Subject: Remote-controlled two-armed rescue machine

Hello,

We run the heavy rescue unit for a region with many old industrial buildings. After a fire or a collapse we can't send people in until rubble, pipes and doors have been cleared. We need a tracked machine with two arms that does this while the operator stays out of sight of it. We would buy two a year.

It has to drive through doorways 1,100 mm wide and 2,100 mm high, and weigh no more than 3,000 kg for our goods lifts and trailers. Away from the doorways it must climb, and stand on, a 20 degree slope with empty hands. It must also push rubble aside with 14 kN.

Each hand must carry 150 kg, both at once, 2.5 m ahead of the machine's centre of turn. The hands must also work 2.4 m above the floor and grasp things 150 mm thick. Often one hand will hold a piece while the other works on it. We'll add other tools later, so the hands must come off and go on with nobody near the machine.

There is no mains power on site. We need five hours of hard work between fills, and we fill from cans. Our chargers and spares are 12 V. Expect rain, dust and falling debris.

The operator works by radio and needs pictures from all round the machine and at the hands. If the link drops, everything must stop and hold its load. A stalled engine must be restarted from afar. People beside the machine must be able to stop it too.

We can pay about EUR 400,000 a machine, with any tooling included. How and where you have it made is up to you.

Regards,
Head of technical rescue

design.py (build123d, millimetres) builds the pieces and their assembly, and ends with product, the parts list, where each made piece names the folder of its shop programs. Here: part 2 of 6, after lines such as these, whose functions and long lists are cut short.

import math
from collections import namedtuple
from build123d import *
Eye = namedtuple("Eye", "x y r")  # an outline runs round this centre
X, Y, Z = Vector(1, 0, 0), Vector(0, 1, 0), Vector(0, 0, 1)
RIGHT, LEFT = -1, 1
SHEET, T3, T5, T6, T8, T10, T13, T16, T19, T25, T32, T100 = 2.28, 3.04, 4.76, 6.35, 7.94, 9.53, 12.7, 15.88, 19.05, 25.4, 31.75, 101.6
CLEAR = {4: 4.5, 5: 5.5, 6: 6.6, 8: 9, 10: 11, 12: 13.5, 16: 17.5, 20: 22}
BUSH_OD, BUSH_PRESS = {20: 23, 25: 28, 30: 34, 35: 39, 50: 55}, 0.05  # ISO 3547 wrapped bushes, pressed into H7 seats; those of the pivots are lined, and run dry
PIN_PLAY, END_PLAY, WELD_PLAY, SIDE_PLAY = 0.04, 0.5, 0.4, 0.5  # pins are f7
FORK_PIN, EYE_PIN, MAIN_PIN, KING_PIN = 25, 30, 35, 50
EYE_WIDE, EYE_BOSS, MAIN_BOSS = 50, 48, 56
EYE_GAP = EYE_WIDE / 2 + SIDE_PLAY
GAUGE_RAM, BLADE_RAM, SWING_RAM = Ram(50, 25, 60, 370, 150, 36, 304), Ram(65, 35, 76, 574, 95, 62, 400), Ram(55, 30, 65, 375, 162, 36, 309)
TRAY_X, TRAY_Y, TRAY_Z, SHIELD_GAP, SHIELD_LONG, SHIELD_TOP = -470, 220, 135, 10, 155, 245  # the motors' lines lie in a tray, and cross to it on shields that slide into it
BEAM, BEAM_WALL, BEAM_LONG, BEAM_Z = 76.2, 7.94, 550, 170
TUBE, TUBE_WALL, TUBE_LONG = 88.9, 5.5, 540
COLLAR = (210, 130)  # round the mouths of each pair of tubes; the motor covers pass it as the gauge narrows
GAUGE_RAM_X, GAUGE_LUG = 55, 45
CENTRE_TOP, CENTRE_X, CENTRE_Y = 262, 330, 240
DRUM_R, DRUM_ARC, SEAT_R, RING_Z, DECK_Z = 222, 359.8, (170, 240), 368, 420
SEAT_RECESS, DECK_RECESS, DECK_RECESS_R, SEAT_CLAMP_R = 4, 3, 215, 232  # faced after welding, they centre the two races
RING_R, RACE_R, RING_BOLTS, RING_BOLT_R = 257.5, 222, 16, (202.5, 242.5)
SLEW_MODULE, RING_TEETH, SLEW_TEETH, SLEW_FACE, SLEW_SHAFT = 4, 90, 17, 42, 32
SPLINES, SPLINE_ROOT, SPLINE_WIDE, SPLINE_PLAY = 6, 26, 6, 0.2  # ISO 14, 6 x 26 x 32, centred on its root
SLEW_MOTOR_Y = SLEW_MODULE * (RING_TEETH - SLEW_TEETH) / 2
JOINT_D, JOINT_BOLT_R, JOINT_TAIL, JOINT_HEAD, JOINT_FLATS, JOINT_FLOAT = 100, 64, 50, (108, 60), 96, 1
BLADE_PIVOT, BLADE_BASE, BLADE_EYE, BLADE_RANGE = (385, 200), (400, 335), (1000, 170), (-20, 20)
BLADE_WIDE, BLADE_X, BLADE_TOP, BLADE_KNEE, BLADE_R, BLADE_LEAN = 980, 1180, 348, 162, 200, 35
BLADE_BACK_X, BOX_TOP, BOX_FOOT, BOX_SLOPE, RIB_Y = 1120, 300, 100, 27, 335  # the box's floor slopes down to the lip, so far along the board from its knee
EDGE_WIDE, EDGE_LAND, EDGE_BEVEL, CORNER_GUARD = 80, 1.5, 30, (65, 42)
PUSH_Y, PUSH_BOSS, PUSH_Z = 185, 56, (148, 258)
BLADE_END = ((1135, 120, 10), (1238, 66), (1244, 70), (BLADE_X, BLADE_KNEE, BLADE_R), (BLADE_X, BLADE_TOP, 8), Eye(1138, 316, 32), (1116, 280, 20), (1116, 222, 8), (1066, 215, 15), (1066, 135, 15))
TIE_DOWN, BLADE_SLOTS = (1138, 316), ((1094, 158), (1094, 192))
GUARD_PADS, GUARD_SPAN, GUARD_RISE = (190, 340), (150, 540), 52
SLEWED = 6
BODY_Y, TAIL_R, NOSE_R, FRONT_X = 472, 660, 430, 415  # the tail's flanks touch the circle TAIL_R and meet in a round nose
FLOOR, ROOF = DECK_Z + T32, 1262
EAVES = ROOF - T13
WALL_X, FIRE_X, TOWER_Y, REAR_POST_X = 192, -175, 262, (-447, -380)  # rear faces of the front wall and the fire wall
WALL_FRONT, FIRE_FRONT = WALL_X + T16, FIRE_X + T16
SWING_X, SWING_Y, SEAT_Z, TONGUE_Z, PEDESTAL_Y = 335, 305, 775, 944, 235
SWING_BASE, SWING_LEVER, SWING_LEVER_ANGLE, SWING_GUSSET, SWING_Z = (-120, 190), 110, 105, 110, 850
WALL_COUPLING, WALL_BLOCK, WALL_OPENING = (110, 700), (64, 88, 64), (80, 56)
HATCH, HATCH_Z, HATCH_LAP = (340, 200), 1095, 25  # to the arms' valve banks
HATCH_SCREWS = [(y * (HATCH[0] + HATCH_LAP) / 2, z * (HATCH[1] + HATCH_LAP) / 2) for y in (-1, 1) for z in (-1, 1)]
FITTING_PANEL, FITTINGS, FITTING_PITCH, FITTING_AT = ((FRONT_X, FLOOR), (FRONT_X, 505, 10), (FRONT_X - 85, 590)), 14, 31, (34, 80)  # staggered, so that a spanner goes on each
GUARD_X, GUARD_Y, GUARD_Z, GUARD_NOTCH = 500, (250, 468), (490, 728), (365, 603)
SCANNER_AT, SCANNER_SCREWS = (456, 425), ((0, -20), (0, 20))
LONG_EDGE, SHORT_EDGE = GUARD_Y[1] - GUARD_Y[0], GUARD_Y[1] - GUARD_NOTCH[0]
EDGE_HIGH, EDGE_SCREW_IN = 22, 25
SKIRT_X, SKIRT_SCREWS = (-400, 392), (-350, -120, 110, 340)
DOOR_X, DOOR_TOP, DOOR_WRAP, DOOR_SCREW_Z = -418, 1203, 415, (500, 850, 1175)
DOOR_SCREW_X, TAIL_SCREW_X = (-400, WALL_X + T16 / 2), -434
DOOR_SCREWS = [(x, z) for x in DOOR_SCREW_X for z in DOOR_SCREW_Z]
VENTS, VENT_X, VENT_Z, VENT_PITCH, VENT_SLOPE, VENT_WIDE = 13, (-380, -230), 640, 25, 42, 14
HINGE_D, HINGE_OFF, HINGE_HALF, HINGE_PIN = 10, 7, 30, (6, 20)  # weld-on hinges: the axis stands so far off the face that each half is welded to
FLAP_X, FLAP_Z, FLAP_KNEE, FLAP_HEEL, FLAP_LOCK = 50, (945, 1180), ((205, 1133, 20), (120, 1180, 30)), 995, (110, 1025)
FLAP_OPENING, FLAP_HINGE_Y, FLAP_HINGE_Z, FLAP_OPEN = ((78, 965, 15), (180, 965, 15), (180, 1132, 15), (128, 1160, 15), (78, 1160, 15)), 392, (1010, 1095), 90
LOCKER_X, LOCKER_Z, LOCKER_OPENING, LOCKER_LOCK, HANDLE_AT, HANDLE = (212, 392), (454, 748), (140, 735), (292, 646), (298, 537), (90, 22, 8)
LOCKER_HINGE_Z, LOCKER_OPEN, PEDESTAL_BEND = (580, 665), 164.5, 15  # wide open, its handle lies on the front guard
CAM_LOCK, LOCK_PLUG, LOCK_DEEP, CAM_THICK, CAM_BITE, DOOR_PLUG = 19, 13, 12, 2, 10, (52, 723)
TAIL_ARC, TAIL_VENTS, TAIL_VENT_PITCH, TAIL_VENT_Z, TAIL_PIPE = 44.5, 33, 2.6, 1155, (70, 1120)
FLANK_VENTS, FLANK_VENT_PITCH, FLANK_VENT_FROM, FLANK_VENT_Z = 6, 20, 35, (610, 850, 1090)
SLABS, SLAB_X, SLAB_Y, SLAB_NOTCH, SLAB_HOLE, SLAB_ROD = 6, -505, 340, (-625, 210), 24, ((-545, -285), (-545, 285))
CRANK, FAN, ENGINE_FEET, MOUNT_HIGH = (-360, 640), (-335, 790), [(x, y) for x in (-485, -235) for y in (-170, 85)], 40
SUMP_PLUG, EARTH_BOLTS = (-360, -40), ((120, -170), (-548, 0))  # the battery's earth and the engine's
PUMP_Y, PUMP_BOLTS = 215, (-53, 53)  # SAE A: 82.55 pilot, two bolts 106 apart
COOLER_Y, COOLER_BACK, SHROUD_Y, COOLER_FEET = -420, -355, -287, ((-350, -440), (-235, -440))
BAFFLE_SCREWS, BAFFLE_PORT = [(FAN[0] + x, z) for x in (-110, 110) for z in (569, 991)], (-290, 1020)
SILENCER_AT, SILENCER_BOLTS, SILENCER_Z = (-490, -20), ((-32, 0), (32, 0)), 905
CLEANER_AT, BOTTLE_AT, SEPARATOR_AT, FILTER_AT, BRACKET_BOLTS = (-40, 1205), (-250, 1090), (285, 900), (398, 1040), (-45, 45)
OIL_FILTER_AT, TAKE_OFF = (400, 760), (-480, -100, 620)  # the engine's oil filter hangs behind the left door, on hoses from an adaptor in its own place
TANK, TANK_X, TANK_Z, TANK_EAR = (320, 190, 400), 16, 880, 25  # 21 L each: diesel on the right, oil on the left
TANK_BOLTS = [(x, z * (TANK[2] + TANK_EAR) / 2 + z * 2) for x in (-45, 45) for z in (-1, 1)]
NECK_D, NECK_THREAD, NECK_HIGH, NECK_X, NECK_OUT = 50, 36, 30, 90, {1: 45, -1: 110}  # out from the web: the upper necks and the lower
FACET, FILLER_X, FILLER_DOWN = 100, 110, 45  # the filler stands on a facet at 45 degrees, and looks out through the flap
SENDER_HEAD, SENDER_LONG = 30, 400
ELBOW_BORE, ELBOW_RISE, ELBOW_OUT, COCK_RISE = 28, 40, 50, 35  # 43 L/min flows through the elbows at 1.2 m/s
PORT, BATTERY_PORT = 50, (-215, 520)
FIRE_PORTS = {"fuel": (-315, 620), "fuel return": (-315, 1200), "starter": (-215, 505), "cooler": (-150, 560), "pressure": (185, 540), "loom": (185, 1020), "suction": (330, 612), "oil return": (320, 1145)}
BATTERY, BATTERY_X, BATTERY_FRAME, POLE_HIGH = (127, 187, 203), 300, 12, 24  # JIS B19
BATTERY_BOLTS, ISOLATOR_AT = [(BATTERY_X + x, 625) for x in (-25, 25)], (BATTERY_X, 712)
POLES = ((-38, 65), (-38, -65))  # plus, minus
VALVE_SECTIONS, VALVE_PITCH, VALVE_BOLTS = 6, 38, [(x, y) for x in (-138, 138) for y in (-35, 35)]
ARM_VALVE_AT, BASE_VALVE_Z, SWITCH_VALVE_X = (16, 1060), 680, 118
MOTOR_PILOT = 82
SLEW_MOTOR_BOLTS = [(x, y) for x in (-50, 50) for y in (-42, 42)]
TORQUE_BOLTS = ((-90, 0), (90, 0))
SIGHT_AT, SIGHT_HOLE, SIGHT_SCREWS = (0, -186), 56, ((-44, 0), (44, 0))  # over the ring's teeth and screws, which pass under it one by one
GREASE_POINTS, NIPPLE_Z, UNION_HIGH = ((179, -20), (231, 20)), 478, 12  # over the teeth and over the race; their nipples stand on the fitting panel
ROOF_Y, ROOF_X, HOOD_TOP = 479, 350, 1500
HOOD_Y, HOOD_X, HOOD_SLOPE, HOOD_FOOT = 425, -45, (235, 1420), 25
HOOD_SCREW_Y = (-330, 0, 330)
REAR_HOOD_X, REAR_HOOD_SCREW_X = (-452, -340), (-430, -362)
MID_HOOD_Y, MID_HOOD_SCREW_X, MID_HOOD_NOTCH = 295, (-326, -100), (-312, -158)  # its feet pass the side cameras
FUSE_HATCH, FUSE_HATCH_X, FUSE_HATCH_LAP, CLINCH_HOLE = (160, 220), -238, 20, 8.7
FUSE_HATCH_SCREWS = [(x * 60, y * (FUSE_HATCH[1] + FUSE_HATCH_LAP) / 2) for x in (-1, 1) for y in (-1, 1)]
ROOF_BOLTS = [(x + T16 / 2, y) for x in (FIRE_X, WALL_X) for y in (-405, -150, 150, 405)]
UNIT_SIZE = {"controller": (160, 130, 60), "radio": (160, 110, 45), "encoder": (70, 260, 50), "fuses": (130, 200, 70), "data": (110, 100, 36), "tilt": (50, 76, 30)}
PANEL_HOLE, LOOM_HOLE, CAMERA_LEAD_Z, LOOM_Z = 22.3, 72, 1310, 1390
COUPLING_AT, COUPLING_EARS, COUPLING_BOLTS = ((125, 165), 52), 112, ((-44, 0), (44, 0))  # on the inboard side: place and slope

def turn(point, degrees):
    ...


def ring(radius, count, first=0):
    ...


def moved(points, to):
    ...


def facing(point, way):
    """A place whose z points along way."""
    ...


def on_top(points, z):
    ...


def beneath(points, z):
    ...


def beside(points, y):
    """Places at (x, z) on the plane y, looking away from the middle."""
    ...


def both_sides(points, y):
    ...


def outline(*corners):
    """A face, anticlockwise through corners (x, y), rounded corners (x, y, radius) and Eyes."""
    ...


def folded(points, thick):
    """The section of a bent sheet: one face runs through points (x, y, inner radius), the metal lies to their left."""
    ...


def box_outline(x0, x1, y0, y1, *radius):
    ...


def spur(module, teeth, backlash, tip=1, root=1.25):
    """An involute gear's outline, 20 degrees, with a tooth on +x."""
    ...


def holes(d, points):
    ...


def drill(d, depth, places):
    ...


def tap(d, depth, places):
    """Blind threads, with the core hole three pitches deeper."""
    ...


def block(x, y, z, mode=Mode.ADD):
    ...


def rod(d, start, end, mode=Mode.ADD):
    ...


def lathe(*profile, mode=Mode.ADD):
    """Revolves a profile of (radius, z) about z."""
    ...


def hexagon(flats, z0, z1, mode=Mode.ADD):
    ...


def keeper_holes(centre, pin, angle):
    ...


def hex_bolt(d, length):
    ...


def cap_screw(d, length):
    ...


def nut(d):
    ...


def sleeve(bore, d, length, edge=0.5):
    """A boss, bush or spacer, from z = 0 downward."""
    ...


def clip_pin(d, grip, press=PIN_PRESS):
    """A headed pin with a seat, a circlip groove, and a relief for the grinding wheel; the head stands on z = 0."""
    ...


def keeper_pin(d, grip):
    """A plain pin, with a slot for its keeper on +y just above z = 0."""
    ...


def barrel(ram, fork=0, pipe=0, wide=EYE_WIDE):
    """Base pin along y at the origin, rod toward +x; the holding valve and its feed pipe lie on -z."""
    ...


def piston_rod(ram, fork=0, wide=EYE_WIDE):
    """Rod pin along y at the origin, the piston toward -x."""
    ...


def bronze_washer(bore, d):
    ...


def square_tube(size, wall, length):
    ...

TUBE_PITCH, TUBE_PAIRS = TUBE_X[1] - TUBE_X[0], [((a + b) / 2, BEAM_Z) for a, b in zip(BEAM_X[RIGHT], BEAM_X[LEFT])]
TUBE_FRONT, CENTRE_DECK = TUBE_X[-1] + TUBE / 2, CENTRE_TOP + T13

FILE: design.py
DRUM_HIGH, SEAT_CLAMPS = RING_Z + SEAT_RECESS - T32 - CENTRE_DECK, ring(SEAT_CLAMP_R, 4, 45)


def make_gauge_tube():
    return square_tube(TUBE, TUBE_WALL, TUBE_LONG)


def make_gauge_collar():
    """It holds the tubes' mouths square where the beams bear on them."""
    with BuildPart() as collar:
        with BuildSketch(Plane.XZ):
            RectangleRounded(*COLLAR, 15)
            with GridLocations(TUBE_PITCH, 0, 2, 1):
                RectangleRounded(TUBE + WELD_PLAY, TUBE + WELD_PLAY, TUBE_WALL + 2, mode=Mode.SUBTRACT)
        extrude(amount=T13 / 2, both=True)
    return collar.part


def make_centre_web():
    with BuildPart() as web:
        with BuildSketch(Plane.XZ):
            add(outline((-CENTRE_X, 105, 20), (CENTRE_X, 105, 20), (CENTRE_X, CENTRE_TOP), (-CENTRE_X, CENTRE_TOP)))
            with Locations(*TUBE_PAIRS):
                RectangleRounded(TUBE_PITCH + TUBE + WELD_PLAY, TUBE + WELD_PLAY, TUBE_WALL + 2, mode=Mode.SUBTRACT)
            with Locations((GAUGE_RAM_X - 8, BEAM_Z)):
                RectangleRounded(96, 76, 12, mode=Mode.SUBTRACT)  # a gauge cylinder passes
        extrude(amount=T13 / 2, both=True)
    return web.part


def make_centre_top():
    with BuildPart() as top:
        with BuildSketch():
            RectangleRounded(2 * CENTRE_X, 2 * CENTRE_Y, 30)
            add(box_outline(TRAY_X - T6, 0, -TRAY_Y, TRAY_Y))  # the hose tray's roof
            holes(JOINT_D + 1, [(0, 0)])
            holes(10, ring(JOINT_BOLT_R, 4, 45))
        extrude(amount=T13)
    return top.part


def make_hose_tray():
    with BuildPart() as tray:
        extrude(Plane.XZ * folded(((-CENTRE_X, TRAY_Z), (TRAY_X, TRAY_Z, 12), (TRAY_X, CENTRE_TOP)), T6), amount=TRAY_Y, both=True)
    return tray.part


def make_ring_drum():
    with BuildPart() as drum:
        revolve(Plane.XZ * box_outline(DRUM_R - T6, DRUM_R, 0, DRUM_HIGH), Axis.Z, DRUM_ARC)
    return drum.part


def make_ring_seat():
    """The inner race stands on z = 0."""
    with BuildPart() as seat:
        with BuildSketch(Plane.XY.offset(SEAT_RECESS)):
            Circle(SEAT_R[1])
            holes(2 * SEAT_R[0], [(0, 0)])
            holes(12, ring(RING_BOLT_R[0], RING_BOLTS))
            holes(CLEAR[6], SEAT_CLAMPS)  # to hold it while it is faced
        extrude(amount=-T32)
        drill(2 * RACE_R, SEAT_RECESS, [Pos(0, 0, SEAT_RECESS)])
    return seat.part


BLADE_LUG_Y = PUSH_BOSS / 2 + SIDE_PLAY + T16 / 2
BLADE_GRIP = 2 * BLADE_LUG_Y + T16


def make_blade_lug():
    with BuildPart() as lug:
        with BuildSketch(Plane.XZ):
            add(outline((TUBE_FRONT, 132), Eye(*BLADE_PIVOT, 45), (CENTRE_X + 10, CENTRE_TOP), (TUBE_FRONT, CENTRE_TOP)))
            holes(MAIN_PIN, [BLADE_PIVOT])
            holes(8, keeper_holes(BLADE_PIVOT, MAIN_PIN, 180))
        extrude(amount=T16 / 2, both=True)
    return lug.part


def make_blade_pin():
    return keeper_pin(MAIN_PIN, BLADE_GRIP)


def make_blade_anchor():
    with BuildPart() as lug:
        with BuildSketch(Plane.XZ):
            add(outline((245, CENTRE_DECK), (CENTRE_X, CENTRE_DECK), (CENTRE_X, CENTRE_TOP), (TUBE_FRONT, CENTRE_TOP), (TUBE_FRONT, 132), (CENTRE_X, 132), Eye(*BLADE_BASE, 32), (275, 325, 20)))
            holes(EYE_PIN, [BLADE_BASE])
        extrude(amount=T13 / 2, both=True)
    return lug.part


def make_lug_pin():
    return clip_pin(EYE_PIN, 2 * (EYE_GAP + T13))


def make_slew_inner_ring():
    with BuildPart() as part:
        lathe((170, 0), (RACE_R - 0.05, 0), (RACE_R - 0.05, 18), (RACE_R - 9, 27.5), (RACE_R - 0.05, 37), (RACE_R - 0.05, 48), (170, 48))
        extrude(Rot(0, 0, SLEWED + 90) * spur(SLEW_MODULE, RING_TEETH, -0.25, tip=1.25, root=0.85), amount=48, mode=Mode.SUBTRACT)
        bolts = on_top(ring(RING_BOLT_R[0], RING_BOLTS), 48)
        drill(CLEAR[12], 48, bolts)
        drill(20, 13, bolts)
    return part.part


DECK_BOLTS = ring(RING_BOLT_R[1], RING_BOLTS, 180 / RING_BOLTS)


def make_slew_outer_ring():
    high = DECK_Z + DECK_RECESS - RING_Z
    with BuildPart() as part:
        lathe((RACE_R + 0.05, 7), (RING_R, 7), (RING_R, high), (RACE_R + 0.05, high), (RACE_R + 0.05, 36.9), (RACE_R - 8.85, 27.5), (RACE_R + 0.05, 18.1))
        drill(12, 48, on_top(DECK_BOLTS, high))
        drill(5, high - 27.5, on_top(GREASE_POINTS[1:], high))  # the race's grease port
    return part.part


def make_ring_screw():
    return cap_screw(12, 55)


def make_ring_bolt():
    return hex_bolt(12, 60)


def make_rotary_joint_housing():
    with BuildPart() as housing:
        lathe((0, -JOINT_TAIL), (JOINT_D / 2, -JOINT_TAIL), (JOINT_D / 2, 0), (78, 0), (78, T13), (48, T13), (48, 130), (30.05, 130), (30.05, 32), (36.1, 32), (36.1, 20), (0, 20))
        drill(CLEAR[10], T13, on_top(ring(JOINT_BOLT_R, 4, 45), T13))
    return housing.part


def make_rotary_joint_spindle():
    """Its collar keeps it in the housing, and the torque plate turns it by the two flats of its head."""
    floor, r = FLOOR - CENTRE_DECK, JOINT_HEAD[0] / 2
    top = floor + JOINT_HEAD[1]
    with BuildPart() as spindle:
        lathe((0, 20.1), (36, 20.1), (36, 31.9), (30, 31.9), (30, floor - 20), (r, floor - 20), (r, top), (0, top))
        for s in (-1, 1):
            block((-r, r), (s * JOINT_FLATS / 2, s * r), (floor - 5, top), Mode.SUBTRACT)
    return spindle.part


# ---- Blade
def blade_point(along, out=0):
    """A point on the board's lower flat: along it from the knee, and out in front of it."""
    x, z = turn((out, -along), BLADE_LEAN)
    return (BLADE_X + x, BLADE_KNEE + z)


BOARD_WIDE = BLADE_WIDE - 2 * T10


def make_blade_board():
    with BuildPart() as board:
        extrude(Plane.XZ * folded((blade_point(112), (BLADE_X, BLADE_KNEE, BLADE_R), (BLADE_X, BLADE_TOP, 8), (BLADE_X - 48, BLADE_TOP)), T5), amount=BOARD_WIDE / 2, both=True)
    return board.part


def make_cutting_edge():
    bevel = (T8 - EDGE_LAND) / math.tan(math.radians(EDGE_BEVEL))
    with BuildPart() as edge:
        extrude(Plane.YZ * outline((0, 0), (0, T8), (bevel - EDGE_WIDE, T8), (-EDGE_WIDE, EDGE_LAND), (-EDGE_WIDE, 0)), amount=BOARD_WIDE / 2, both=True)
    return edge.part


def box_floor(x):
    """A point on the inside of the box's sloping floor, whose edge meets the back of the board."""
    foot = blade_point(BOX_FOOT, -T5)
    return (x, foot[1] + (foot[0] - x) * math.tan(math.radians(BOX_SLOPE)))


def make_blade_back():
    foot, = moved([turn((0, -T5), -BOX_SLOPE)], blade_point(BOX_FOOT, -T5))
    low = box_floor(BLADE_BACK_X)[1] - T5 / math.cos(math.radians(BOX_SLOPE))
    with BuildPart() as back:
        extrude(Plane.XZ * folded(((BLADE_X - T5, BOX_TOP), (BLADE_BACK_X, BOX_TOP, 8), (BLADE_BACK_X, low, 8), foot), T5), amount=BOARD_WIDE / 2, both=True)
    return back.part


def make_blade_rib():
    """Inside the blade's box and down into its lip"""
    rear, front, high, snipe = BLADE_BACK_X + T5, BLADE_X - T5, BOX_TOP - T5, 10
    knee = (front, BLADE_KNEE - T5 * math.tan(math.radians(BLADE_LEAN / 2)), BLADE_R + T5)
    lip = (box_floor(blade_point(BOX_FOOT)[0] - 2 * snipe), blade_point(BOX_FOOT - 1.5 * snipe, -T5))
    with BuildPart() as rib:
        extrude(Plane.XZ * outline((rear, box_floor(rear)[1] + snipe), box_floor(rear + snipe), *lip, knee, (front, high), (rear + snipe, high), (rear, high - snipe)), amount=T10 / 2, both=True)
    return rib.part


def make_corner_guard():
    wide, leg = CORNER_GUARD
    with BuildPart() as guard:
        extrude(Plane.XZ * folded(((BLADE_X - leg, BLADE_TOP), (BLADE_X, BLADE_TOP, 8 + T5), (BLADE_X, BLADE_TOP - leg)), T3), amount=wide / 2, both=True)
    return guard.part


def make_blade_end():
    with BuildPart() as end:
        with BuildSketch(Plane.XZ):
            add(outline(*BLADE_END))
            holes(26, [TIE_DOWN])
            with Locations(*BLADE_SLOTS):
                SlotOverall(34, 16, mode=Mode.SUBTRACT)  # the blade's extension hooks in
        extrude(amount=T10 / 2, both=True)
    return end.part


def make_push_arm():
    with BuildPart() as arm:
        with BuildSketch(Plane.XZ):
            add(outline(Eye(*BLADE_PIVOT, 44), (560, PUSH_Z[0], 200), (BLADE_BACK_X, PUSH_Z[0]), (BLADE_BACK_X, PUSH_Z[1]), (560, PUSH_Z[1], 200)))
            holes(MAIN_BOSS + WELD_PLAY, [BLADE_PIVOT])
        extrude(amount=T32 / 2, both=True)
    return arm.part


def make_push_arm_boss():
    return sleeve(BUSH_OD[35], MAIN_BOSS, PUSH_BOSS)


def make_blade_rod_lug():
    with BuildPart() as lug:
        with BuildSketch(Plane.XZ):
            add(outline(Eye(*BLADE_EYE, 32), (BLADE_BACK_X, 140), (BLADE_BACK_X, 270)))
            holes(EYE_PIN, [BLADE_EYE])
        extrude(amount=T13 / 2, both=True)
    return lug.part


GUARD_PAD_PLACES = on_top([(x, 0) for x in GUARD_PADS], GUARD_RISE)


def make_blade_barrel():
    with BuildPart() as part:
        add(barrel(BLADE_RAM, pipe=70))
        for x in GUARD_PADS:
            rod(24, (x, 0, BLADE_RAM.bore / 2 + 1), (x, 0, GUARD_RISE))
        drill(8, 15, GUARD_PAD_PLACES)
    return part.part


def make_blade_rod():
    return piston_rod(BLADE_RAM)


def make_cylinder_guard():
    top = GUARD_RISE + T3
    with BuildPart() as guard:
        extrude(Plane.YZ.offset(GUARD_SPAN[0]) * folded(((66, 0), (42, top, 6), (-42, top, 6), (-66, 0)), T3), amount=GUARD_SPAN[1] - GUARD_SPAN[0])
        drill(CLEAR[8], T3, [p * Pos(0, 0, T3) for p in GUARD_PAD_PLACES])
    return guard.part


# ---- Upper frame
def plan(half, front, tail):
    """The body from above: straight sides, a round tail."""
    x = -math.sqrt(tail**2 - half**2)
    with BuildSketch() as shape:
        add(outline((x, -half), (front, -half, 22), (front, half, 22), (x, half)))
        add(Face(Wire([Edge.make_three_point_arc((x, half), (-tail, 0), (x, -half)), Edge.make_line((x, -half), (x, half))])))
    return shape.sketch


def flank(y, out=0):
    """The point at y on one of the tail's two straight flanks, or so far outside it."""
    return (abs(y) * math.tan(math.radians(TAIL_ARC)) - (TAIL_R + out) / math.cos(math.radians(TAIL_ARC)), y)


def tail_nose(out=0):
    return (*flank(0, out), NOSE_R + out)


SKIRT_PLACES = both_sides([(x, DECK_Z + T32 / 2) for x in SKIRT_SCREWS], BODY_Y)


def make_deck():
    with BuildPart() as deck:
        with BuildSketch(Plane.XY.offset(DECK_Z)):
            add(plan(BODY_Y, FRONT_X, TAIL_R - 8))
            holes(114, [(0, 0)])
            holes(60, [SUMP_PLUG])
            holes(MOTOR_PILOT, [(0, SLEW_MOTOR_Y)])
            holes(CLEAR[12], DECK_BOLTS)
            holes(20, SLAB_ROD)
            holes(SIGHT_HOLE, [SIGHT_AT])
            holes(8, [*EARTH_BOLTS, *TORQUE_BOLTS, *GREASE_POINTS, *moved(SIGHT_SCREWS, SIGHT_AT)])
            holes(12, moved(SLEW_MOTOR_BOLTS, (0, SLEW_MOTOR_Y)))
        extrude(amount=T32)
        revolve(Plane.XZ * box_outline(DECK_RECESS_R, RING_R + 0.05, DECK_Z, DECK_Z + DECK_RECESS), Axis.Z, mode=Mode.SUBTRACT)
        tap(10, 22, on_top([*ENGINE_FEET, *COOLER_FEET], FLOOR))
        tap(6, 12, SKIRT_PLACES)
    return deck.part


def wall_tops(x):
    return on_top([p for p in ROOF_BOLTS if abs(p[0] - x) < T16], EAVES)


WALL_COUPLINGS = [(s * WALL_COUPLING[0], WALL_COUPLING[1]) for s in (RIGHT, LEFT)]


def make_front_wall():
    with BuildPart() as wall:
        with BuildSketch(Plane.YZ.offset(WALL_X)):
            add(outline((-BODY_Y, FLOOR), (-175, FLOOR), (-175, 620, 40), (175, 620, 40), (175, FLOOR), (BODY_Y, FLOOR), (BODY_Y, EAVES), (-BODY_Y, EAVES)))
            with Locations(*[(s * 186, SWING_Z) for s in (RIGHT, LEFT)]):
                RectangleRounded(142, 130, 20, mode=Mode.SUBTRACT)
            with Locations((0, HATCH_Z)):
                RectangleRounded(*HATCH, 30, mode=Mode.SUBTRACT)
            holes(6, moved(HATCH_SCREWS, (0, HATCH_Z)))
            with Locations(*WALL_COUPLINGS):
                RectangleRounded(*WALL_OPENING, 12, mode=Mode.SUBTRACT)
            holes(PORT, [BATTERY_PORT])
            holes(8, [(y, z + up) for y, z in WALL_COUPLINGS for up, _ in COUPLING_BOLTS])
        extrude(amount=T16)
        tap(8, 18, wall_tops(WALL_X))
        tap(6, 14, both_sides([p for p in DOOR_SCREWS if p[0] > 0], BODY_Y))
    return wall.part


BRACKET_HOLES = [(y + dy, z) for y, z in (CLEANER_AT, BOTTLE_AT, SEPARATOR_AT, FILTER_AT, OIL_FILTER_AT) for dy in BRACKET_BOLTS]


def make_fire_wall():
    with BuildPart() as wall:
        with BuildSketch(Plane.YZ.offset(FIRE_X)):
            add(box_outline(-BODY_Y + 4, BODY_Y - 4, FLOOR, EAVES))
            holes(8, BRACKET_HOLES + moved(VALVE_BOLTS, (0, BASE_VALVE_Z)))
            holes(PORT, FIRE_PORTS.values())
        extrude(amount=T16)
        tap(8, 18, wall_tops(FIRE_X))
    return wall.part


def make_tower_web():
    with BuildPart() as web:
        with BuildSketch(Plane.XZ):
            add(box_outline(FIRE_FRONT, WALL_X, FLOOR, EAVES - 60))
            holes(8, moved(VALVE_BOLTS, ARM_VALVE_AT) + moved(TANK_BOLTS, (TANK_X, TANK_Z)))
            with Locations((TANK_X, 560)):
                RectangleRounded(220, 130, 40, mode=Mode.SUBTRACT)
        extrude(amount=T13 / 2, both=True)
    return web.part


def make_rear_post():
    with BuildPart() as post:
        with BuildSketch(Plane.XZ):
            add(box_outline(REAR_POST_X[0], REAR_POST_X[1], FLOOR, EAVES))
            holes(6, [(x, z) for x in (DOOR_SCREW_X[0], TAIL_SCREW_X) for z in DOOR_SCREW_Z])
        extrude(amount=T13 / 2, both=True)
    return post.part


PEDESTAL_HALF, PEDESTAL_HIGH, PEDESTAL_GAP = (BODY_Y - PEDESTAL_Y) / 2, SEAT_Z - T25 - FLOOR, 45  # the inboard leg stops short of the wall


def pedestal_section():
    """+y is outboard."""
    return folded(((WALL_FRONT + PEDESTAL_GAP, -PEDESTAL_HALF), (FRONT_X, -PEDESTAL_HALF, PEDESTAL_BEND), (FRONT_X, PEDESTAL_HALF, PEDESTAL_BEND), (WALL_FRONT, PEDESTAL_HALF)), T6)


def make_pedestal():
    with BuildPart() as pedestal:
        extrude(pedestal_section(), amount=PEDESTAL_HIGH / 2, both=True)
    return pedestal.part


def inboard_leg(points, inside=0):
    """Places on the right pedestal's inboard leg."""
    return [facing((x, -PEDESTAL_Y - inside, z), Y) for x, z in points]


def make_battery_pedestal():
    """The right one is the battery's locker."""
    wide, top = LOCKER_OPENING
    with BuildPart() as pedestal:
        extrude(Pos(0, -PEDESTAL_Y - PEDESTAL_HALF, FLOOR) * Rot(180, 0, 0) * pedestal_section(), amount=PEDESTAL_HIGH, dir=Z)
        extrude(Plane.XZ.offset(BODY_Y) * box_outline(BATTERY_X - wide / 2, BATTERY_X + wide / 2, DECK_Z, top, 12), amount=-T6, mode=Mode.SUBTRACT)
        drill(CLEAR[8], T6, inboard_leg(BATTERY_BOLTS))
        drill(PANEL_HOLE, T6, inboard_leg([ISOLATOR_AT]))
    return pedestal.part


def make_post_seat():
    """About the king pin; +y is outboard."""
    back, front, inner, outer = WALL_FRONT - SWING_X, FRONT_X - SWING_X, PEDESTAL_Y - SWING_Y, BODY_Y - SWING_Y
    with BuildPart() as seat:
        with BuildSketch():
            add(outline((back, inner), (front, inner, 22), (front, outer, 22), (back, outer)))
            holes(KING_PIN, [(0, 0)])
        extrude(amount=T25 / 2, both=True)
    return seat.part


def make_post_tongue():
    with BuildPart() as tongue:
        with BuildSketch():
            add(outline((WALL_FRONT - SWING_X, -75), (-70, -46, 60), Eye(0, 0, 45), (-70, 46, 60), (WALL_FRONT - SWING_X, 75)))
            holes(KING_PIN, [(0, 0)])
            holes(8, keeper_holes((0, 0), KING_PIN, 180))
        extrude(amount=T32)
    return tongue.part


def make_king_pin():
    return keeper_pin(KING_PIN, TONGUE_Z + T32 - SEAT_Z + T25)


def make_thrust_washer():
    return bronze_washer(KING_PIN, 78)


def fitting_places():
    slope = Pos(FITTING_PANEL[1][0], 0, FITTING_PANEL[1][1]) * Rot(0, 45, 0)
    return [slope * Pos(-FITTING_AT[k % 2], (k - (FITTINGS - 1) / 2) * FITTING_PITCH, 0) for k in range(FITTINGS)]


NIPPLES = [facing((FRONT_X, y, NIPPLE_Z), X) for _, y in GREASE_POINTS]


def make_fitting_panel():
    with BuildPart() as panel:
        extrude(Plane.XZ * folded(FITTING_PANEL, T6), amount=PEDESTAL_Y, both=True)
        drill(16.5, T6, fitting_places())
        drill(8, T6, NIPPLES)
    return panel.part


def make_hose_fitting():
    with BuildPart() as fitting:
        lathe((0, -24), (8, -24), (8, 0), (9, 0), (9, 32), (10.5, 33), (10.5, 62), (9, 64), (0, 64))
        hexagon(22, 0, 8)
        hexagon(22, 13, 28)
        rod(7, (0, 0, -24), (0, 0, 64), Mode.SUBTRACT)
    return fitting.part


def edge_screws(length):
    return [(y * (length / 2 - EDGE_SCREW_IN), 0) for y in (-1, 1)]


EDGE_AT = {LONG_EDGE: (sum(GUARD_Y) / 2, GUARD_Z[1] - 24), SHORT_EDGE: ((GUARD_NOTCH[0] + GUARD_Y[1]) / 2, GUARD_Z[0] + 24)}

def make_left_front_guard():
    with BuildPart() as guard:
        section = folded(((FRONT_X, GUARD_Z[0]), (GUARD_X, GUARD_Z[0], 6.5), (GUARD_X, GUARD_Z[1], 6.5), (FRONT_X, GUARD_Z[1])), T6)
        extrude(Plane.XZ.offset(-GUARD_Y[1]) * section, amount=LONG_EDGE)
        block((FRONT_X, GUARD_X), (GUARD_Y[0], GUARD_NOTCH[0]), (GUARD_Z[0], GUARD_NOTCH[1]), Mode.SUBTRACT)
        drill(6, T6, [facing((GUARD_X, y, z), X) for length, at in EDGE_AT.items() for y, z in moved(edge_screws(length), at)])
        drill(CLEAR[6], T6, beneath(moved(SCANNER_SCREWS, SCANNER_AT), GUARD_Z[0]))
    return guard.part


def mirrored(piece):
    with BuildPart() as part:
        add(piece)
        mirror(about=Plane.XZ, mode=Mode.REPLACE)
    return part.part


def make_right_front_guard():
    return mirrored(make_left_front_guard())


def edge_guard(length):
    with BuildPart() as bar:
        with BuildSketch():
            RectangleRounded(length, EDGE_HIGH, 3)
            holes(CLEAR[6], edge_screws(length))
        extrude(amount=T5)
    return bar.part


def make_long_edge_guard():
    return edge_guard(LONG_EDGE)


def make_short_edge_guard():
    return edge_guard(SHORT_EDGE)


def make_side_edge_guard():
    with BuildPart() as bar:
        with BuildSketch(Plane.XZ):
            add(box_outline(*SKIRT_X, -T32 / 2 + 2, T32 / 2 - 2, 4))
            holes(CLEAR[6], [(x, 0) for x in SKIRT_SCREWS])
        extrude(amount=T6 / 2, both=True)
    return bar.part


def make_laser_scanner():
    with BuildPart() as scanner:
        with BuildSketch():
            RectangleRounded(62, 62, 8)
        extrude(amount=55)
        lathe((0, 55), (26, 55), (29, 100), (31, 100), (31, 150, 8), (0, 150))
        rod(24, (0, -39, 36), (0, 39, 36))  # a socket on each side, the spare one capped
        drill(6, 12, beneath(SCANNER_SCREWS, 0))
    return scanner.part


def make_counterweight_slab():
    """The engine stands in its notch."""
    deep, half = SLAB_NOTCH
    wing = lambda s: [flank(s * SLAB_Y, -16), (SLAB_X, s * SLAB_Y), (SLAB_X, s * half), (deep, s * half, 20)]
    with BuildPart() as slab:
        with BuildSketch():
            add(outline(*wing(RIGHT), *wing(LEFT)[::-1], tail_nose(-16)))
            holes(SLAB_HOLE, SLAB_ROD)
        extrude(amount=T100)
    return slab.part


def make_slab_washer():
    with BuildPart() as washer:
        with BuildSketch():
            RectangleRounded(70, 70, 8)
            holes(CLEAR[20], [(0, 0)])
        extrude(amount=T10)
    return washer.part


SLAB_TOP, TIE_ROD = FLOOR + SLABS * T100, 675


def make_tie_rod():
    with BuildPart() as part:
        rod(20, (0, 0, 0), (0, 0, -TIE_ROD))
    return part.part


def make_nut_m20():
    return nut(20)


def make_nut_m10():
    return nut(10)


# ---- Slew drive, engine bay, tanks and valves
SLEW_PINION_Z = RING_Z + 5


def make_slew_motor():
    with BuildPart() as motor:
        block((-63, 63), (-55, 55), (0, 14))
        lathe((16.05, -20), (MOTOR_PILOT / 2 - 0.03, -20), (MOTOR_PILOT / 2 - 0.03, 14), (48, 14), (48, 135), (42, 135), (42, 175), (0, 175), (0, 60), (16.05, 60))
        block((-35, 35), (40, 75), (90, 135))  # crossover relief valves
        rod(SLEW_SHAFT + 0.1, (0, 0, 0), (0, 0, 60), Mode.SUBTRACT)
        drill(CLEAR[12], 14, on_top(SLEW_MOTOR_BOLTS, 14))
    return motor.part


def motor_shaft(d, section, top, seat, face, thread):
    """An output shaft: the pinion sits on its keyed or splined section, from seat down over face."""
    end = seat - face + 0.5
    with BuildPart() as part:
        lathe((0, seat), (d / 2 + 4, seat), (d / 2 + 4, seat + 2), (d / 2, seat + 2), (d / 2, top), (0, top))
        extrude(Plane.XY.offset(end) * section, amount=seat - end)
        drill(thread, 3 * thread, [facing((0, 0, end), -Z)])
    return part.part


def keyed(d, key, deep):
    """A shaft's section or a bore, with a key on +x (DIN 6885)."""
    with BuildSketch() as section:
        Circle(d / 2)
        add(box_outline(0, d / 2 + deep, -key / 2, key / 2))
    return section.sketch


def splined(root, wide, tip):
    with BuildSketch() as section:
        Circle(root / 2)
        add([Rot(0, 0, 360 * k / SPLINES) * box_outline(0, tip / 2, -wide / 2, wide / 2) for k in range(SPLINES)])
    return section.sketch


def make_slew_motor_bolt():
    return hex_bolt(12, 35)


def make_slew_shaft():
    return motor_shaft(SLEW_SHAFT, splined(SPLINE_ROOT - 0.02, SPLINE_WIDE - 0.02, SLEW_SHAFT - SPLINE_PLAY), 59.9, SLEW_PINION_Z + SLEW_FACE - FLOOR, SLEW_FACE, 8)


def pinion(module, teeth, face, bore):
    with BuildPart() as part:
        with BuildSketch():
            add(spur(module, teeth, 0.05 * module))
            add(bore, mode=Mode.SUBTRACT)
        extrude(amount=face)
    return part.part


def make_slew_pinion():
    return pinion(SLEW_MODULE, SLEW_TEETH, SLEW_FACE, splined(SPLINE_ROOT, SPLINE_WIDE, SLEW_SHAFT + SPLINE_PLAY))


def end_washer(d, screw):
    with BuildPart() as washer:
        with BuildSketch():
            Circle(d / 2)
            holes(CLEAR[screw], [(0, 0)])
        extrude(amount=T3)
    return washer.part


def make_slew_pinion_washer():
    return end_washer(42, 8)


def make_torque_plate():
    """The rotary joint's head floats in its window, and so takes no load from the slew ring."""
    ears = [Eye(x, y, 16) for x, y in TORQUE_BOLTS]
    with BuildPart() as plate:
        with BuildSketch():
            add(outline(ears[0], (-62, -64, 12), (62, -64, 12), ears[1], (62, 64, 12), (-62, 64, 12)))
            RectangleRounded(JOINT_HEAD[0] + 4 * JOINT_FLOAT, JOINT_FLATS + 2 * JOINT_FLOAT, 12, mode=Mode.SUBTRACT)
            holes(CLEAR[8], TORQUE_BOLTS)
        extrude(amount=T6)
    return plate.part


def make_sight_cover():
    ears = [Eye(x, y, 13) for x, y in SIGHT_SCREWS]
    with BuildPart() as cover:
        with BuildSketch():
            add(outline(ears[0], Eye(0, 0, SIGHT_HOLE / 2 + 8), ears[1], Eye(0, 0, SIGHT_HOLE / 2 + 8)))
            holes(CLEAR[8], SIGHT_SCREWS)
        extrude(amount=T5)
    return cover.part


def make_grease_elbow():
    """Its line leaves toward +x."""
    with BuildPart() as elbow:
        rod(8, (0, 0, -8), (0, 0, 0))
        block((-6, 6), (-6, 6), (0, UNION_HIGH + 6))
        rod(10, (0, 0, UNION_HIGH), (14, 0, UNION_HIGH))
        rod(3, (0, 0, -8), (0, 0, UNION_HIGH + 2), Mode.SUBTRACT)
        rod(3, (0, 0, UNION_HIGH), (14, 0, UNION_HIGH), Mode.SUBTRACT)
    return elbow.part


def make_grease_nipple():
    """Its line is pushed into its tail."""
    with BuildPart() as nipple:
        lathe((0, -14), (4, -14), (4, 0), (2.5, 0), (2.5, 10), (3.25, 12), (2.2, 15), (0, 15))
        hexagon(11, 0, 5)
    return nipple.part


FOOT_Z = FLOOR + MOUNT_HIGH


def make_engine_mount():
    with BuildPart() as mount:
        lathe((0, -18), (5, -18), (5, 0), (25, 0), (25, 4), (21, MOUNT_HIGH / 2, 40), (25, MOUNT_HIGH - 4), (25, MOUNT_HIGH), (5, MOUNT_HIGH), (5, MOUNT_HIGH + 24), (0, MOUNT_HIGH + 24))
    return mount.part


PUMP_PLACES = beside([(CRANK[0] + x, CRANK[1]) for x in PUMP_BOLTS], PUMP_Y)


def make_diesel_engine():
    """360 wide, 520 long and 520 high."""
    x, z = CRANK
    with BuildPart() as engine:
        block((x - 90, x + 90), (-215, 125), (545, 850))  # crankcase
        block((x - 70, x + 70), (-195, 110), (475, 545))  # sump
        block((x - 80, x + 80), (-200, 110), (850, 930))  # head
        block((x - 55, x + 55), (-190, 100), (930, 985))  # rocker cover
        fillet(engine.edges().filter_by(Axis.Y).group_by(Axis.Z)[-1], 22)
        rod(290, (x, 125, z), (x, 185, z))  # flywheel housing, with the pump's coupling
        rod(170, (x, 185, z), (x, PUMP_Y, z))
        rod(120, (x, -215, z), (x, -250, z))  # crank pulley
        rod(24, (*SUMP_PLUG, 475), (*SUMP_PLUG, 465))
        rod(90, (FAN[0], -215, FAN[1]), (FAN[0], -300, FAN[1]))  # water pump and fan hub
        for a in range(0, 360, 60):
            with Locations(Pos(FAN[0], -292, FAN[1]) * Rot(0, a, 0) * Pos(80, 0, 0) * Rot(25, 0, 0)):
                Box(88, 3, 56)
        rod(104, (x + 115, -235, 830), (x + 115, -115, 830))  # alternator
        rod(84, (x - 125, -40, 720), (x - 125, 125, 720))  # starter
        rod(76, (x - 90, *TAKE_OFF[1:]), TAKE_OFF)  # adaptor for the oil filter's hoses
        block((x + 90, x + 170), (-90, 40), (700, 810))  # injection pump
        for y in (-140, -45, 50):
            rod(16, (x + 60, y, 920), (x + 85, y, 965))  # injectors
        block((x - 190, x - 80), (-150, 70), (860, SILENCER_Z))  # exhaust manifold
        rod(44, (x + 80, 70, 890), (x + 125, 70, 890))  # intake
        for fx, fy in ENGINE_FEET:
            block((x, fx + math.copysign(22, fx - x)), (fy - 25, fy + 25), (FOOT_Z, FOOT_Z + 10))
        drill(CLEAR[10], 10, on_top(ENGINE_FEET, FOOT_Z + 10))
        drill(10, 20, PUMP_PLACES)
        drill(82.6, 8, beside([CRANK], PUMP_Y))
        drill(19.1, 36, beside([CRANK], PUMP_Y))
        drill(8, 20, on_top(moved(SILENCER_BOLTS, SILENCER_AT), SILENCER_Z))
    return engine.part


def make_hydraulic_pump():
    """z points away from the engine."""
    with BuildPart() as pump:
        extrude(outline(Eye(PUMP_BOLTS[0], 0, 13), Eye(0, 0, 48), Eye(PUMP_BOLTS[1], 0, 13), Eye(0, 0, 48)), amount=T10)
        lathe((0, -32), (9.5, -32), (9.5, -6), (41.27, -6), (41.27, 0), (38, 0), (38, 30), (0, 30))
        block((-38, 38), (-70, 55), (30, 150))
        block((-30, 30), (-105, -70), (70, 140))  # load-sensing regulator
        rod(70, (0, 0, 150), (0, 0, 200))  # pilot pump
        drill(CLEAR[10], T10, on_top([(x, 0) for x in PUMP_BOLTS], T10))
    return pump.part


def baffle_places(points, out=0):
    return [facing((x, COOLER_BACK + out, z), Y) for x, z in points]


def make_cooler():
    """Two thirds of the fan stand inside its shroud."""
    x, z = FAN
    with BuildPart() as cooler:
        block((x - 140, x + 145), (COOLER_Y, COOLER_BACK), (560, 1000))  # oil cooler and radiator, one behind the other
        block((x - 140, x + 140), (COOLER_BACK, SHROUD_Y), (z - 140, z + 140))
        rod(270, (x, COOLER_BACK + 5, z), (x, SHROUD_Y, z), Mode.SUBTRACT)
        for k in range(16):
            block((x - 125, x + 130), (COOLER_Y, COOLER_Y + 6), (610 + 22 * k, 622 + 22 * k), Mode.SUBTRACT)
        rod(44, (x, COOLER_Y + 35, 1000), (x, COOLER_Y + 35, 1022))
        for fx, fy in COOLER_FEET:
            block((fx - 20, fx + 20), (COOLER_Y + 10, COOLER_Y + 55), (FLOOR, 560))
            block((fx - 20, fx + 20), (fy - 15, COOLER_Y + 10), (FLOOR, FLOOR + 8))
        drill(CLEAR[10], 8, on_top(COOLER_FEET, FLOOR + 8))
        drill(6, 16, baffle_places(BAFFLE_SCREWS))
    return cooler.part


def make_air_baffle():
    """It shuts the inlet side off from the engine bay, so that the fan draws only fresh air through the cooler."""
    with BuildPart() as baffle:
        with BuildSketch(Plane.XZ.offset(-COOLER_BACK)):
            add(box_outline(flank(COOLER_BACK, -SHEET - 1)[0], FIRE_X - 1, FLOOR + 1, EAVES - 1))
            add(box_outline(FAN[0] - 141, FAN[0] + 141, 578, 982, 6), mode=Mode.SUBTRACT)
            holes(CLEAR[6], BAFFLE_SCREWS)
            holes(PANEL_HOLE, [BAFFLE_PORT])
        extrude(amount=-SHEET)
    return baffle.part


def make_silencer():
    x, y = SILENCER_AT
    with BuildPart() as silencer:
        block((x - 44, x + 44), (y - 22, y + 22), (SILENCER_Z, SILENCER_Z + 8))
        rod(36, (x, y, SILENCER_Z), (x, y, 1115))
        rod(120, (x + 25, 45, 1125), (x + 25, 330, 1125))
        rod(36, (x, y - 20, 1115), (x, 60, 1115))
        rod(32, (x, *TAIL_PIPE), (x - 210, *TAIL_PIPE))  # tail pipe
        rod(48, (x - 200, *TAIL_PIPE), (x - 254, *TAIL_PIPE))  # its shroud ends flush with the tail cover
        rod(45, (x - 210, *TAIL_PIPE), (x - 254, *TAIL_PIPE), Mode.SUBTRACT)
        rod(29, (x - 120, *TAIL_PIPE), (x - 210, *TAIL_PIPE), Mode.SUBTRACT)
        drill(CLEAR[8], 8, on_top(moved(SILENCER_BOLTS, SILENCER_AT), SILENCER_Z + 8))
    return silencer.part


def bracket_unit(d, start, end):
    """A can on a two-hole bracket; z points away from the wall, y down."""
    with BuildPart() as unit:
        block((-60, 60), (-14, 14), (0, 8))
        block((-20, 20), (-14, max(14, start[1])), (8, start[2]))
        rod(d, start, end)
        drill(CLEAR[8], 8, on_top([(x, 0) for x in BRACKET_BOLTS], 8))
    return unit.part


def make_air_cleaner():
    return bracket_unit(124, (-120, 85, 80), (120, 85, 80))


def make_coolant_bottle():
    return bracket_unit(64, (0, -70, 55), (0, 70, 55))


def make_water_separator():
    return bracket_unit(60, (0, -30, 55), (0, 110, 55))


def make_return_filter():
    """The oil comes in at the side of its head and leaves at the top; the cartridge screws off downward."""
    with BuildPart() as unit:
        add(bracket_unit(96, (0, 20, 60), (0, 170, 60)))
        block((-32, 32), (-25, 20), (12, 100))
    return unit.part


def make_oil_filter():
    """The hoses go in at the back of its head; the cartridge screws off downward."""
    with BuildPart() as unit:
        add(bracket_unit(76, (0, 20, 55), (0, 120, 55)))
        block((-30, 30), (-20, 20), (12, 90))
    return unit.part


def make_tank_back():
    """Tanks: z points outboard from the tower's web, y is up."""
    with BuildPart() as back:
        with BuildSketch():
            RectangleRounded(TANK[0] + 16, TANK[2] + 2 * TANK_EAR + 10, 8)
            holes(CLEAR[8], TANK_BOLTS)
        extrude(amount=T5)
    return back.part


NECK_RISE = NECK_HIGH - T3 - 2


def neck(x, up, rise=NECK_RISE):
    """The face of one of a tank's four upright necks."""
    return Pos(x * NECK_X, up * TANK[2] / 2, NECK_OUT[up]) * Rot(-90 * up, 0, 0) * Pos(0, 0, rise)


def filler(s, rise=NECK_RISE):
    """The face of the filler's neck, at the front of the tank on that side."""
    return Pos(-s * FILLER_X, TANK[2] / 2, TANK[1] - FACET) * Rot(-45, 0, 0) * Pos(0, -FILLER_DOWN, rise)


def tank_section():
    half, deep = TANK[2] / 2, TANK[1]
    return (half, T5), (half, deep - FACET, 6), (half - FACET, deep, 6), (-half, deep, 6), (-half, T5)


def tank_wrap(s):
    with BuildPart() as wrap:
        extrude(Plane.YZ * folded(tank_section(), T3), amount=TANK[0] / 2, both=True)
        drill(NECK_D + WELD_PLAY, T3, [filler(s, 0), *(neck(x, up, 0) for x in (-1, 1) for up in (-1, 1))])
    return wrap.part


def make_right_tank_wrap():
    return tank_wrap(RIGHT)


def make_left_tank_wrap():
    return tank_wrap(LEFT)


def make_tank_end():
    with BuildPart() as end:
        with BuildSketch(Plane.YZ):
            add(outline(*[(y, z, *[r + T3 for r in radius]) for y, z, *radius in tank_section()]))
            add(folded(tank_section(), T3), mode=Mode.SUBTRACT)
        extrude(amount=T3 / 2, both=True)
    return end.part


def make_tank_neck():
    return sleeve(NECK_THREAD, NECK_D, NECK_HIGH)


def screw_in(d, high):
    with BuildPart() as cap:
        lathe((0, -16), (NECK_THREAD / 2, -16), (NECK_THREAD / 2, 0), (d / 2, 0), (d / 2, high, 4), (0, high))
    return cap.part


def make_filler_cap():
    return screw_in(64, 24)


def make_level_sender():
    with BuildPart() as sender:
        add(screw_in(46, 14))
        rod(14, (0, 0, 14), (0, 0, SENDER_HEAD))  # its plug
        rod(22, (0, 0, -16), (0, 0, -SENDER_LONG))
    return sender.part


def make_tank_outlet():
    with BuildPart() as outlet:
        add(screw_in(46, 14))
        rod(22, (0, 0, 14), (0, 0, 34))
        rod(14, (0, 0, -16), (0, 0, 34), Mode.SUBTRACT)
    return outlet.part


def make_drain_plug():
    with BuildPart() as plug:
        add(screw_in(46, 8))
        hexagon(17, -2, 8, Mode.SUBTRACT)
    return plug.part


def tank_elbow(pipe):
    """Its spigot points to +x; a strainer or a drop pipe of that length hangs in the tank."""
    with BuildPart() as elbow:
        add(screw_in(46, 14))
        rod(40, (0, 0, 14), (0, 0, ELBOW_RISE + 22))
        rod(33, (0, 0, ELBOW_RISE), (ELBOW_OUT, 0, ELBOW_RISE))
        rod(32, (0, 0, -16), (0, 0, -pipe))
        rod(ELBOW_BORE + 1, (0, 0, -pipe), (0, 0, ELBOW_RISE + 17), Mode.SUBTRACT)
        rod(ELBOW_BORE, (0, 0, ELBOW_RISE), (ELBOW_OUT, 0, ELBOW_RISE), Mode.SUBTRACT)
    return elbow.part


def make_suction_elbow():
    return tank_elbow(60)


def make_return_elbow():
    return tank_elbow(250)


def make_fuel_cock():
    """Drawn open, with its spigot toward -y; its plug and lever are in one with it"""
    with BuildPart() as cock:
        add(screw_in(46, 14))
        rod(28, (0, 0, 14), (0, 0, COCK_RISE + 14))
        rod(11, (0, 0, COCK_RISE), (0, -35, COCK_RISE))
        block((-5, 5), (-8, 40), (COCK_RISE + 14, COCK_RISE + 19))
        rod(14, (0, 0, -16), (0, 0, COCK_RISE + 8), Mode.SUBTRACT)
        rod(7, (0, 0, COCK_RISE), (0, -35, COCK_RISE), Mode.SUBTRACT)
    return cock.part


def make_battery_fuse():
    """It is clamped on the plus pole, and carries the starter's stud and the fused stud of the fuse box's feed."""
    with BuildPart() as fuse:
        block((-15, 55), (-15, 15), (0, 20))
        rod(16, (0, 0, 0), (0, 0, 18), Mode.SUBTRACT)
    return fuse.part


def make_battery():
    """Its frame is bolted to the pedestal's inboard leg."""
    wide, long, high = BATTERY
    back = long / 2 + BATTERY_FRAME
    with BuildPart() as battery:
        block((-wide / 2, wide / 2), (-long / 2, long / 2), (0, high))
        block((-40, 40), (long / 2, back), (0, high + 5))
        block((-15, 15), (-long / 2 - 5, back), (high - 20, high + 5))
        for x, y in POLES:
            rod(16, (x, y, high), (x, y, high + POLE_HIGH))
        drill(8, BATTERY_FRAME, beside(moved(BATTERY_BOLTS, (-BATTERY_X, -FLOOR)), back))
    return battery.part


def make_isolator():
    """It lies behind z = 0, and its key stands out through the panel."""
    with BuildPart() as switch:
        lathe((0, -34), (22, -34), (22, 0), (11, 0), (11, 15), (6, 15), (6, 22), (0, 22))
        block((-9, 9), (-3, 3), (22, 40))
        for x in (-11, 11):
            rod(10, (x, 0, -34), (x, 0, -48))
    return switch.part


VALVE_X = [(k - (VALVE_SECTIONS - 1) / 2) * VALVE_PITCH for k in range(VALVE_SECTIONS)]


def make_valve_bank():
    """z points away from the wall."""
    with BuildPart() as bank:
        block((-152, 152), (-48, 48), (0, 14))
        block((-124, 124), (-48, 48), (14, 70))
        for x in VALVE_X:
            block((x - 17.5, x + 17.5), (-55, 55), (16, 84))
            rod(33, (x, -105, 45), (x, 105, 45))  # the two proportional solenoids
            for y in (-22, 22):
                rod(20, (x, y, 84), (x, y, 98))  # ports A and B
        rod(20, (SWITCH_VALVE_X, 0, 70), (SWITCH_VALVE_X, 0, 98))  # the 3/2 valve in the inlet section
        drill(CLEAR[8], 14, on_top(VALVE_BOLTS, 14))
    return bank.part


# ---- Covers
SKIN, DOOR_FRONT = BODY_Y + SHEET, WALL_FRONT + 2 * HINGE_OFF


def make_left_door():
    with BuildPart() as door:
        front = DOOR_FRONT
        extrude(Plane.XY.offset(FLOOR + 1) * folded(((front, DOOR_WRAP), (front, SKIN, 8), (DOOR_X, SKIN)), SHEET), amount=DOOR_TOP - FLOOR - 1)
        block((WALL_FRONT + 2, front), (DOOR_WRAP, SKIN), (FLOOR, SEAT_Z + 3), Mode.SUBTRACT)
        with BuildSketch(Plane.XZ.offset(-SKIN)):
            with Locations(*[(sum(VENT_X) / 2, VENT_Z + k * VENT_PITCH) for k in range(VENTS) if k not in (8, 9)]):
                SlotOverall((VENT_X[1] - VENT_X[0]) / math.cos(math.radians(VENT_SLOPE)), VENT_WIDE, rotation=-VENT_SLOPE)
            add(outline(*FLAP_OPENING))
            with Locations(DOOR_PLUG):
                Circle(PANEL_HOLE / 2)
        extrude(amount=SHEET, mode=Mode.SUBTRACT)
        drill(CLEAR[6], SHEET, beside(DOOR_SCREWS, SKIN))
    return door.part


def make_right_door():
    return mirrored(make_left_door())


def hatch(opening, lap, screws):
    with BuildPart() as cover:
        with BuildSketch():
            RectangleRounded(opening[0] + 2 * lap, opening[1] + 2 * lap, 12)
            holes(CLEAR[6], screws)
        extrude(amount=SHEET)
    return cover.part


def make_valve_hatch():
    return hatch(HATCH, HATCH_LAP, HATCH_SCREWS)


def make_left_filler_flap():
    """Wide open, the edge behind its hinges meets the front wall."""
    (low, top), front, out, edge = FLAP_Z, DOOR_FRONT + SHEET, SKIN + SHEET, FLAP_HINGE_Y - HINGE_OFF
    with BuildPart() as flap:
        extrude(Plane.XY.offset(low) * folded(((front, edge), (front, out, 8 + SHEET), (FLAP_X, out)), SHEET), amount=top - low)
        extrude(Plane.XZ * outline((FLAP_X, low, 28), (front, low), (front, FLAP_KNEE[0][1]), *FLAP_KNEE, (FLAP_X, top, 12)), amount=-out, mode=Mode.INTERSECT)
        extrude(Plane.YZ * outline((edge, FLAP_HEEL), (BODY_Y - 20, low, 20), (out, low), (out, top), (edge, top)), amount=front, mode=Mode.INTERSECT)
        drill(CAM_LOCK + 0.2, SHEET, beside([FLAP_LOCK], out))
    return flap.part


def make_right_filler_flap():
    return mirrored(make_left_filler_flap())


CORNER_R = PEDESTAL_BEND + T6  # the locker's hinges stand on the pedestal's corner, in line with the cover
CORNER_AT, CORNER_ANGLE = (FRONT_X - CORNER_R, CORNER_R - BODY_Y), -math.degrees(math.asin((CORNER_R + SHEET / 2) / (CORNER_R + HINGE_OFF)))
LOCKER_HINGE = moved([turn((CORNER_R + HINGE_OFF, 0), CORNER_ANGLE)], CORNER_AT)[0]


def make_locker_cover():
    with BuildPart() as cover:
        with BuildSketch(Plane.XZ.offset(BODY_Y)):
            add(box_outline(*LOCKER_X, *LOCKER_Z, 4))
            for z in LOCKER_HINGE_Z:
                add(box_outline(LOCKER_X[1], LOCKER_HINGE[0] - HINGE_OFF, z, z + HINGE_HALF))
            holes(CAM_LOCK + 0.2, [LOCKER_LOCK])
        extrude(amount=SHEET)
    return cover.part


def make_locker_handle():
    long, high, d = HANDLE
    with BuildPart() as handle:
        with BuildLine(Plane.XZ):
            FilletPolyline((-long / 2, 0), (-long / 2, high), (long / 2, high), (long / 2, 0), radius=12)
        with BuildSketch(Pos(-long / 2, 0, 0) * Plane.XY):
            Circle(d / 2)
        sweep()
    return handle.part


def hinge_half(way):
    """It runs up or down from z = 0 to a round nose, and is welded on along its ridge on +x."""
    r, shoulder = HINGE_D / 2, HINGE_HALF - 6
    extrude(outline(Eye(0, 0, r), (HINGE_OFF, -1), (HINGE_OFF, 1)), amount=way * shoulder)
    lathe((0, way * shoulder), (r - 0.3, way * shoulder), (r - 0.3, way * HINGE_HALF, r - 1), (0, way * HINGE_HALF))


def make_hinge_foot():
    """Its brass washer is in one with it"""
    d, long = HINGE_PIN
    with BuildPart() as foot:
        hinge_half(-1)
        with BuildSketch():
            Circle(HINGE_D)
            holes(HINGE_D - 0.4, [(0, 0)])
        extrude(amount=-1, mode=Mode.SUBTRACT)
        lathe((0, 0), (d / 2, 0), (d / 2, long - 1), (d / 2 - 1, long), (0, long))
    return foot.part


def make_hinge_socket():
    with BuildPart() as socket:
        hinge_half(1)
        rod(HINGE_PIN[0] + 0.15, (0, 0, 0), (0, 0, HINGE_PIN[1] + 1), Mode.SUBTRACT)
    return socket.part


def make_cam_lock():
    """The notch in its back lets the plug's lug turn a quarter."""
    r, bore = CAM_LOCK / 2, LOCK_PLUG / 2 + 0.05
    with BuildPart() as lock:
        lathe((bore, -LOCK_DEEP), (r - 0.6, -LOCK_DEEP), (r - 0.6, 2 - LOCK_DEEP), (r, 2 - LOCK_DEEP), (r, 0), (r + 2, 0), (r + 2, 1.5), (r + 1, 2.5), (bore + 1, 2.5), (bore + 1, 1), (bore, 1))
        block((-1, r), (-1, r), (-LOCK_DEEP, 1.9 - LOCK_DEEP), Mode.SUBTRACT)
    return lock.part


def make_lock_plug():
    """Drawn locked; the cam sits on its square."""
    r, back = LOCK_PLUG / 2, -LOCK_DEEP - 0.1
    with BuildPart() as plug:
        lathe((0, back), (r, back), (r, 1.05), (r + 1, 1.05), (r + 1, 2.5), (0, 2.5))
        block((0, r + 2), (-1, 1), (back, back + 1.8))
        block((-3.5, 3.5), (-3.5, 3.5), (back - CAM_THICK, back))
        block((-1.2, 1.2), (-4, 4), (-5, 2.5), Mode.SUBTRACT)
    return plug.part


def make_cam_lock_nut():
    with BuildPart() as part:
        hexagon(22, 0, 3)
        rod(CAM_LOCK, (0, 0, 0), (0, 0, 3), Mode.SUBTRACT)
    return part.part


def lock_cam(reach, grip):
    """It points to +x, and is cranked to bear behind an edge that lies so far from the lock and so deep."""
    back, tip = -LOCK_DEEP - 0.1, reach + CAM_BITE
    with BuildPart() as cam:
        extrude(Plane.XZ * folded(((tip, -grip), (26, -grip, 1), (16, back, 1), (-8, back)), CAM_THICK), amount=8, both=True)
        extrude(outline(Eye(0, 0, 7.9), Eye(tip - 8, 0, 7.9)), amount=2 * back, mode=Mode.INTERSECT)
        block((-3.5, 3.5), (-3.5, 3.5), (back - CAM_THICK, back), Mode.SUBTRACT)
    return cam.part


def make_flap_cam():
    return lock_cam(FLAP_LOCK[0] - FLAP_OPENING[0][0], 2 * SHEET)


def make_locker_cam():
    return lock_cam(LOCKER_LOCK[0] - BATTERY_X + LOCKER_OPENING[0] / 2, SHEET + T6)


TAIL_SCREWS = [(TAIL_SCREW_X, z) for z in DOOR_SCREW_Z]


def make_tail_cover():
    """The cooling air comes in through the right flank and the right door, and leaves through the nose, the left flank and the left door."""
    section = folded(((DOOR_X - 2, SKIN), (*flank(SKIN), 16), (*flank(0), NOSE_R - SHEET), (*flank(-SKIN), 16), (DOOR_X - 2, -SKIN)), SHEET)
    on_nose = lambda angle, z: Pos(flank(0, -NOSE_R)[0], 0, z) * Rot(0, 0, angle) * Pos(-NOSE_R, 0, 0)
    with BuildPart() as cover:
        extrude(Plane.XY.offset(FLOOR + 1) * section, amount=EAVES - FLOOR - 2)
        drill(CLEAR[6], SHEET, both_sides(TAIL_SCREWS, SKIN))
        pipe, vents = -math.degrees(math.asin(TAIL_PIPE[0] / NOSE_R)), [(k - (TAIL_VENTS - 1) / 2) * TAIL_VENT_PITCH for k in range(TAIL_VENTS)]
        with Locations(*[on_nose(a, TAIL_VENT_Z) for a in vents if abs(a - pipe) > 2.2 * TAIL_VENT_PITCH]):
            Box(20, 13, 150, mode=Mode.SUBTRACT)
        with Locations(on_nose(pipe, TAIL_PIPE[1])):
            Box(20, 60, 60, mode=Mode.SUBTRACT)  # the tail pipe passes
        corners = [(s, Pos(*flank(s * SKIN), z) * Rot(0, 0, -s * TAIL_ARC)) for s in (RIGHT, LEFT) for z in FLANK_VENT_Z]
        with Locations(*[corner * Pos(0, -s * (FLANK_VENT_FROM + k * FLANK_VENT_PITCH), 0) for s, corner in corners for k in range(FLANK_VENTS)]):
            Box(20, VENT_WIDE, 220, mode=Mode.SUBTRACT)
    return cover.part


# ---- Roof
def unit_screws(name):
    long, wide, _ = UNIT_SIZE[name]
    return [(0, y * (wide / 2 + 10)) for y in (-1, 1)]


HOOD_FRONT_SCREWS = [facing((ROOF_X, y, ROOF - T13 / 2), X) for y in HOOD_SCREW_Y]
HOOD_REAR_SCREWS = [(HOOD_X - HOOD_FOOT / 2 - 3, y) for y in (-380, 380)]
MID_HOOD_SCREWS = [(x, s * (MID_HOOD_Y + HOOD_FOOT / 2 + 3)) for x in MID_HOOD_SCREW_X for s in (RIGHT, LEFT)]
REAR_HOOD_SCREWS = [(x, ROOF - T13 / 2) for x in REAR_HOOD_SCREW_X]
FUSE_HATCH_NUTS = moved(FUSE_HATCH_SCREWS, (FUSE_HATCH_X, 0))
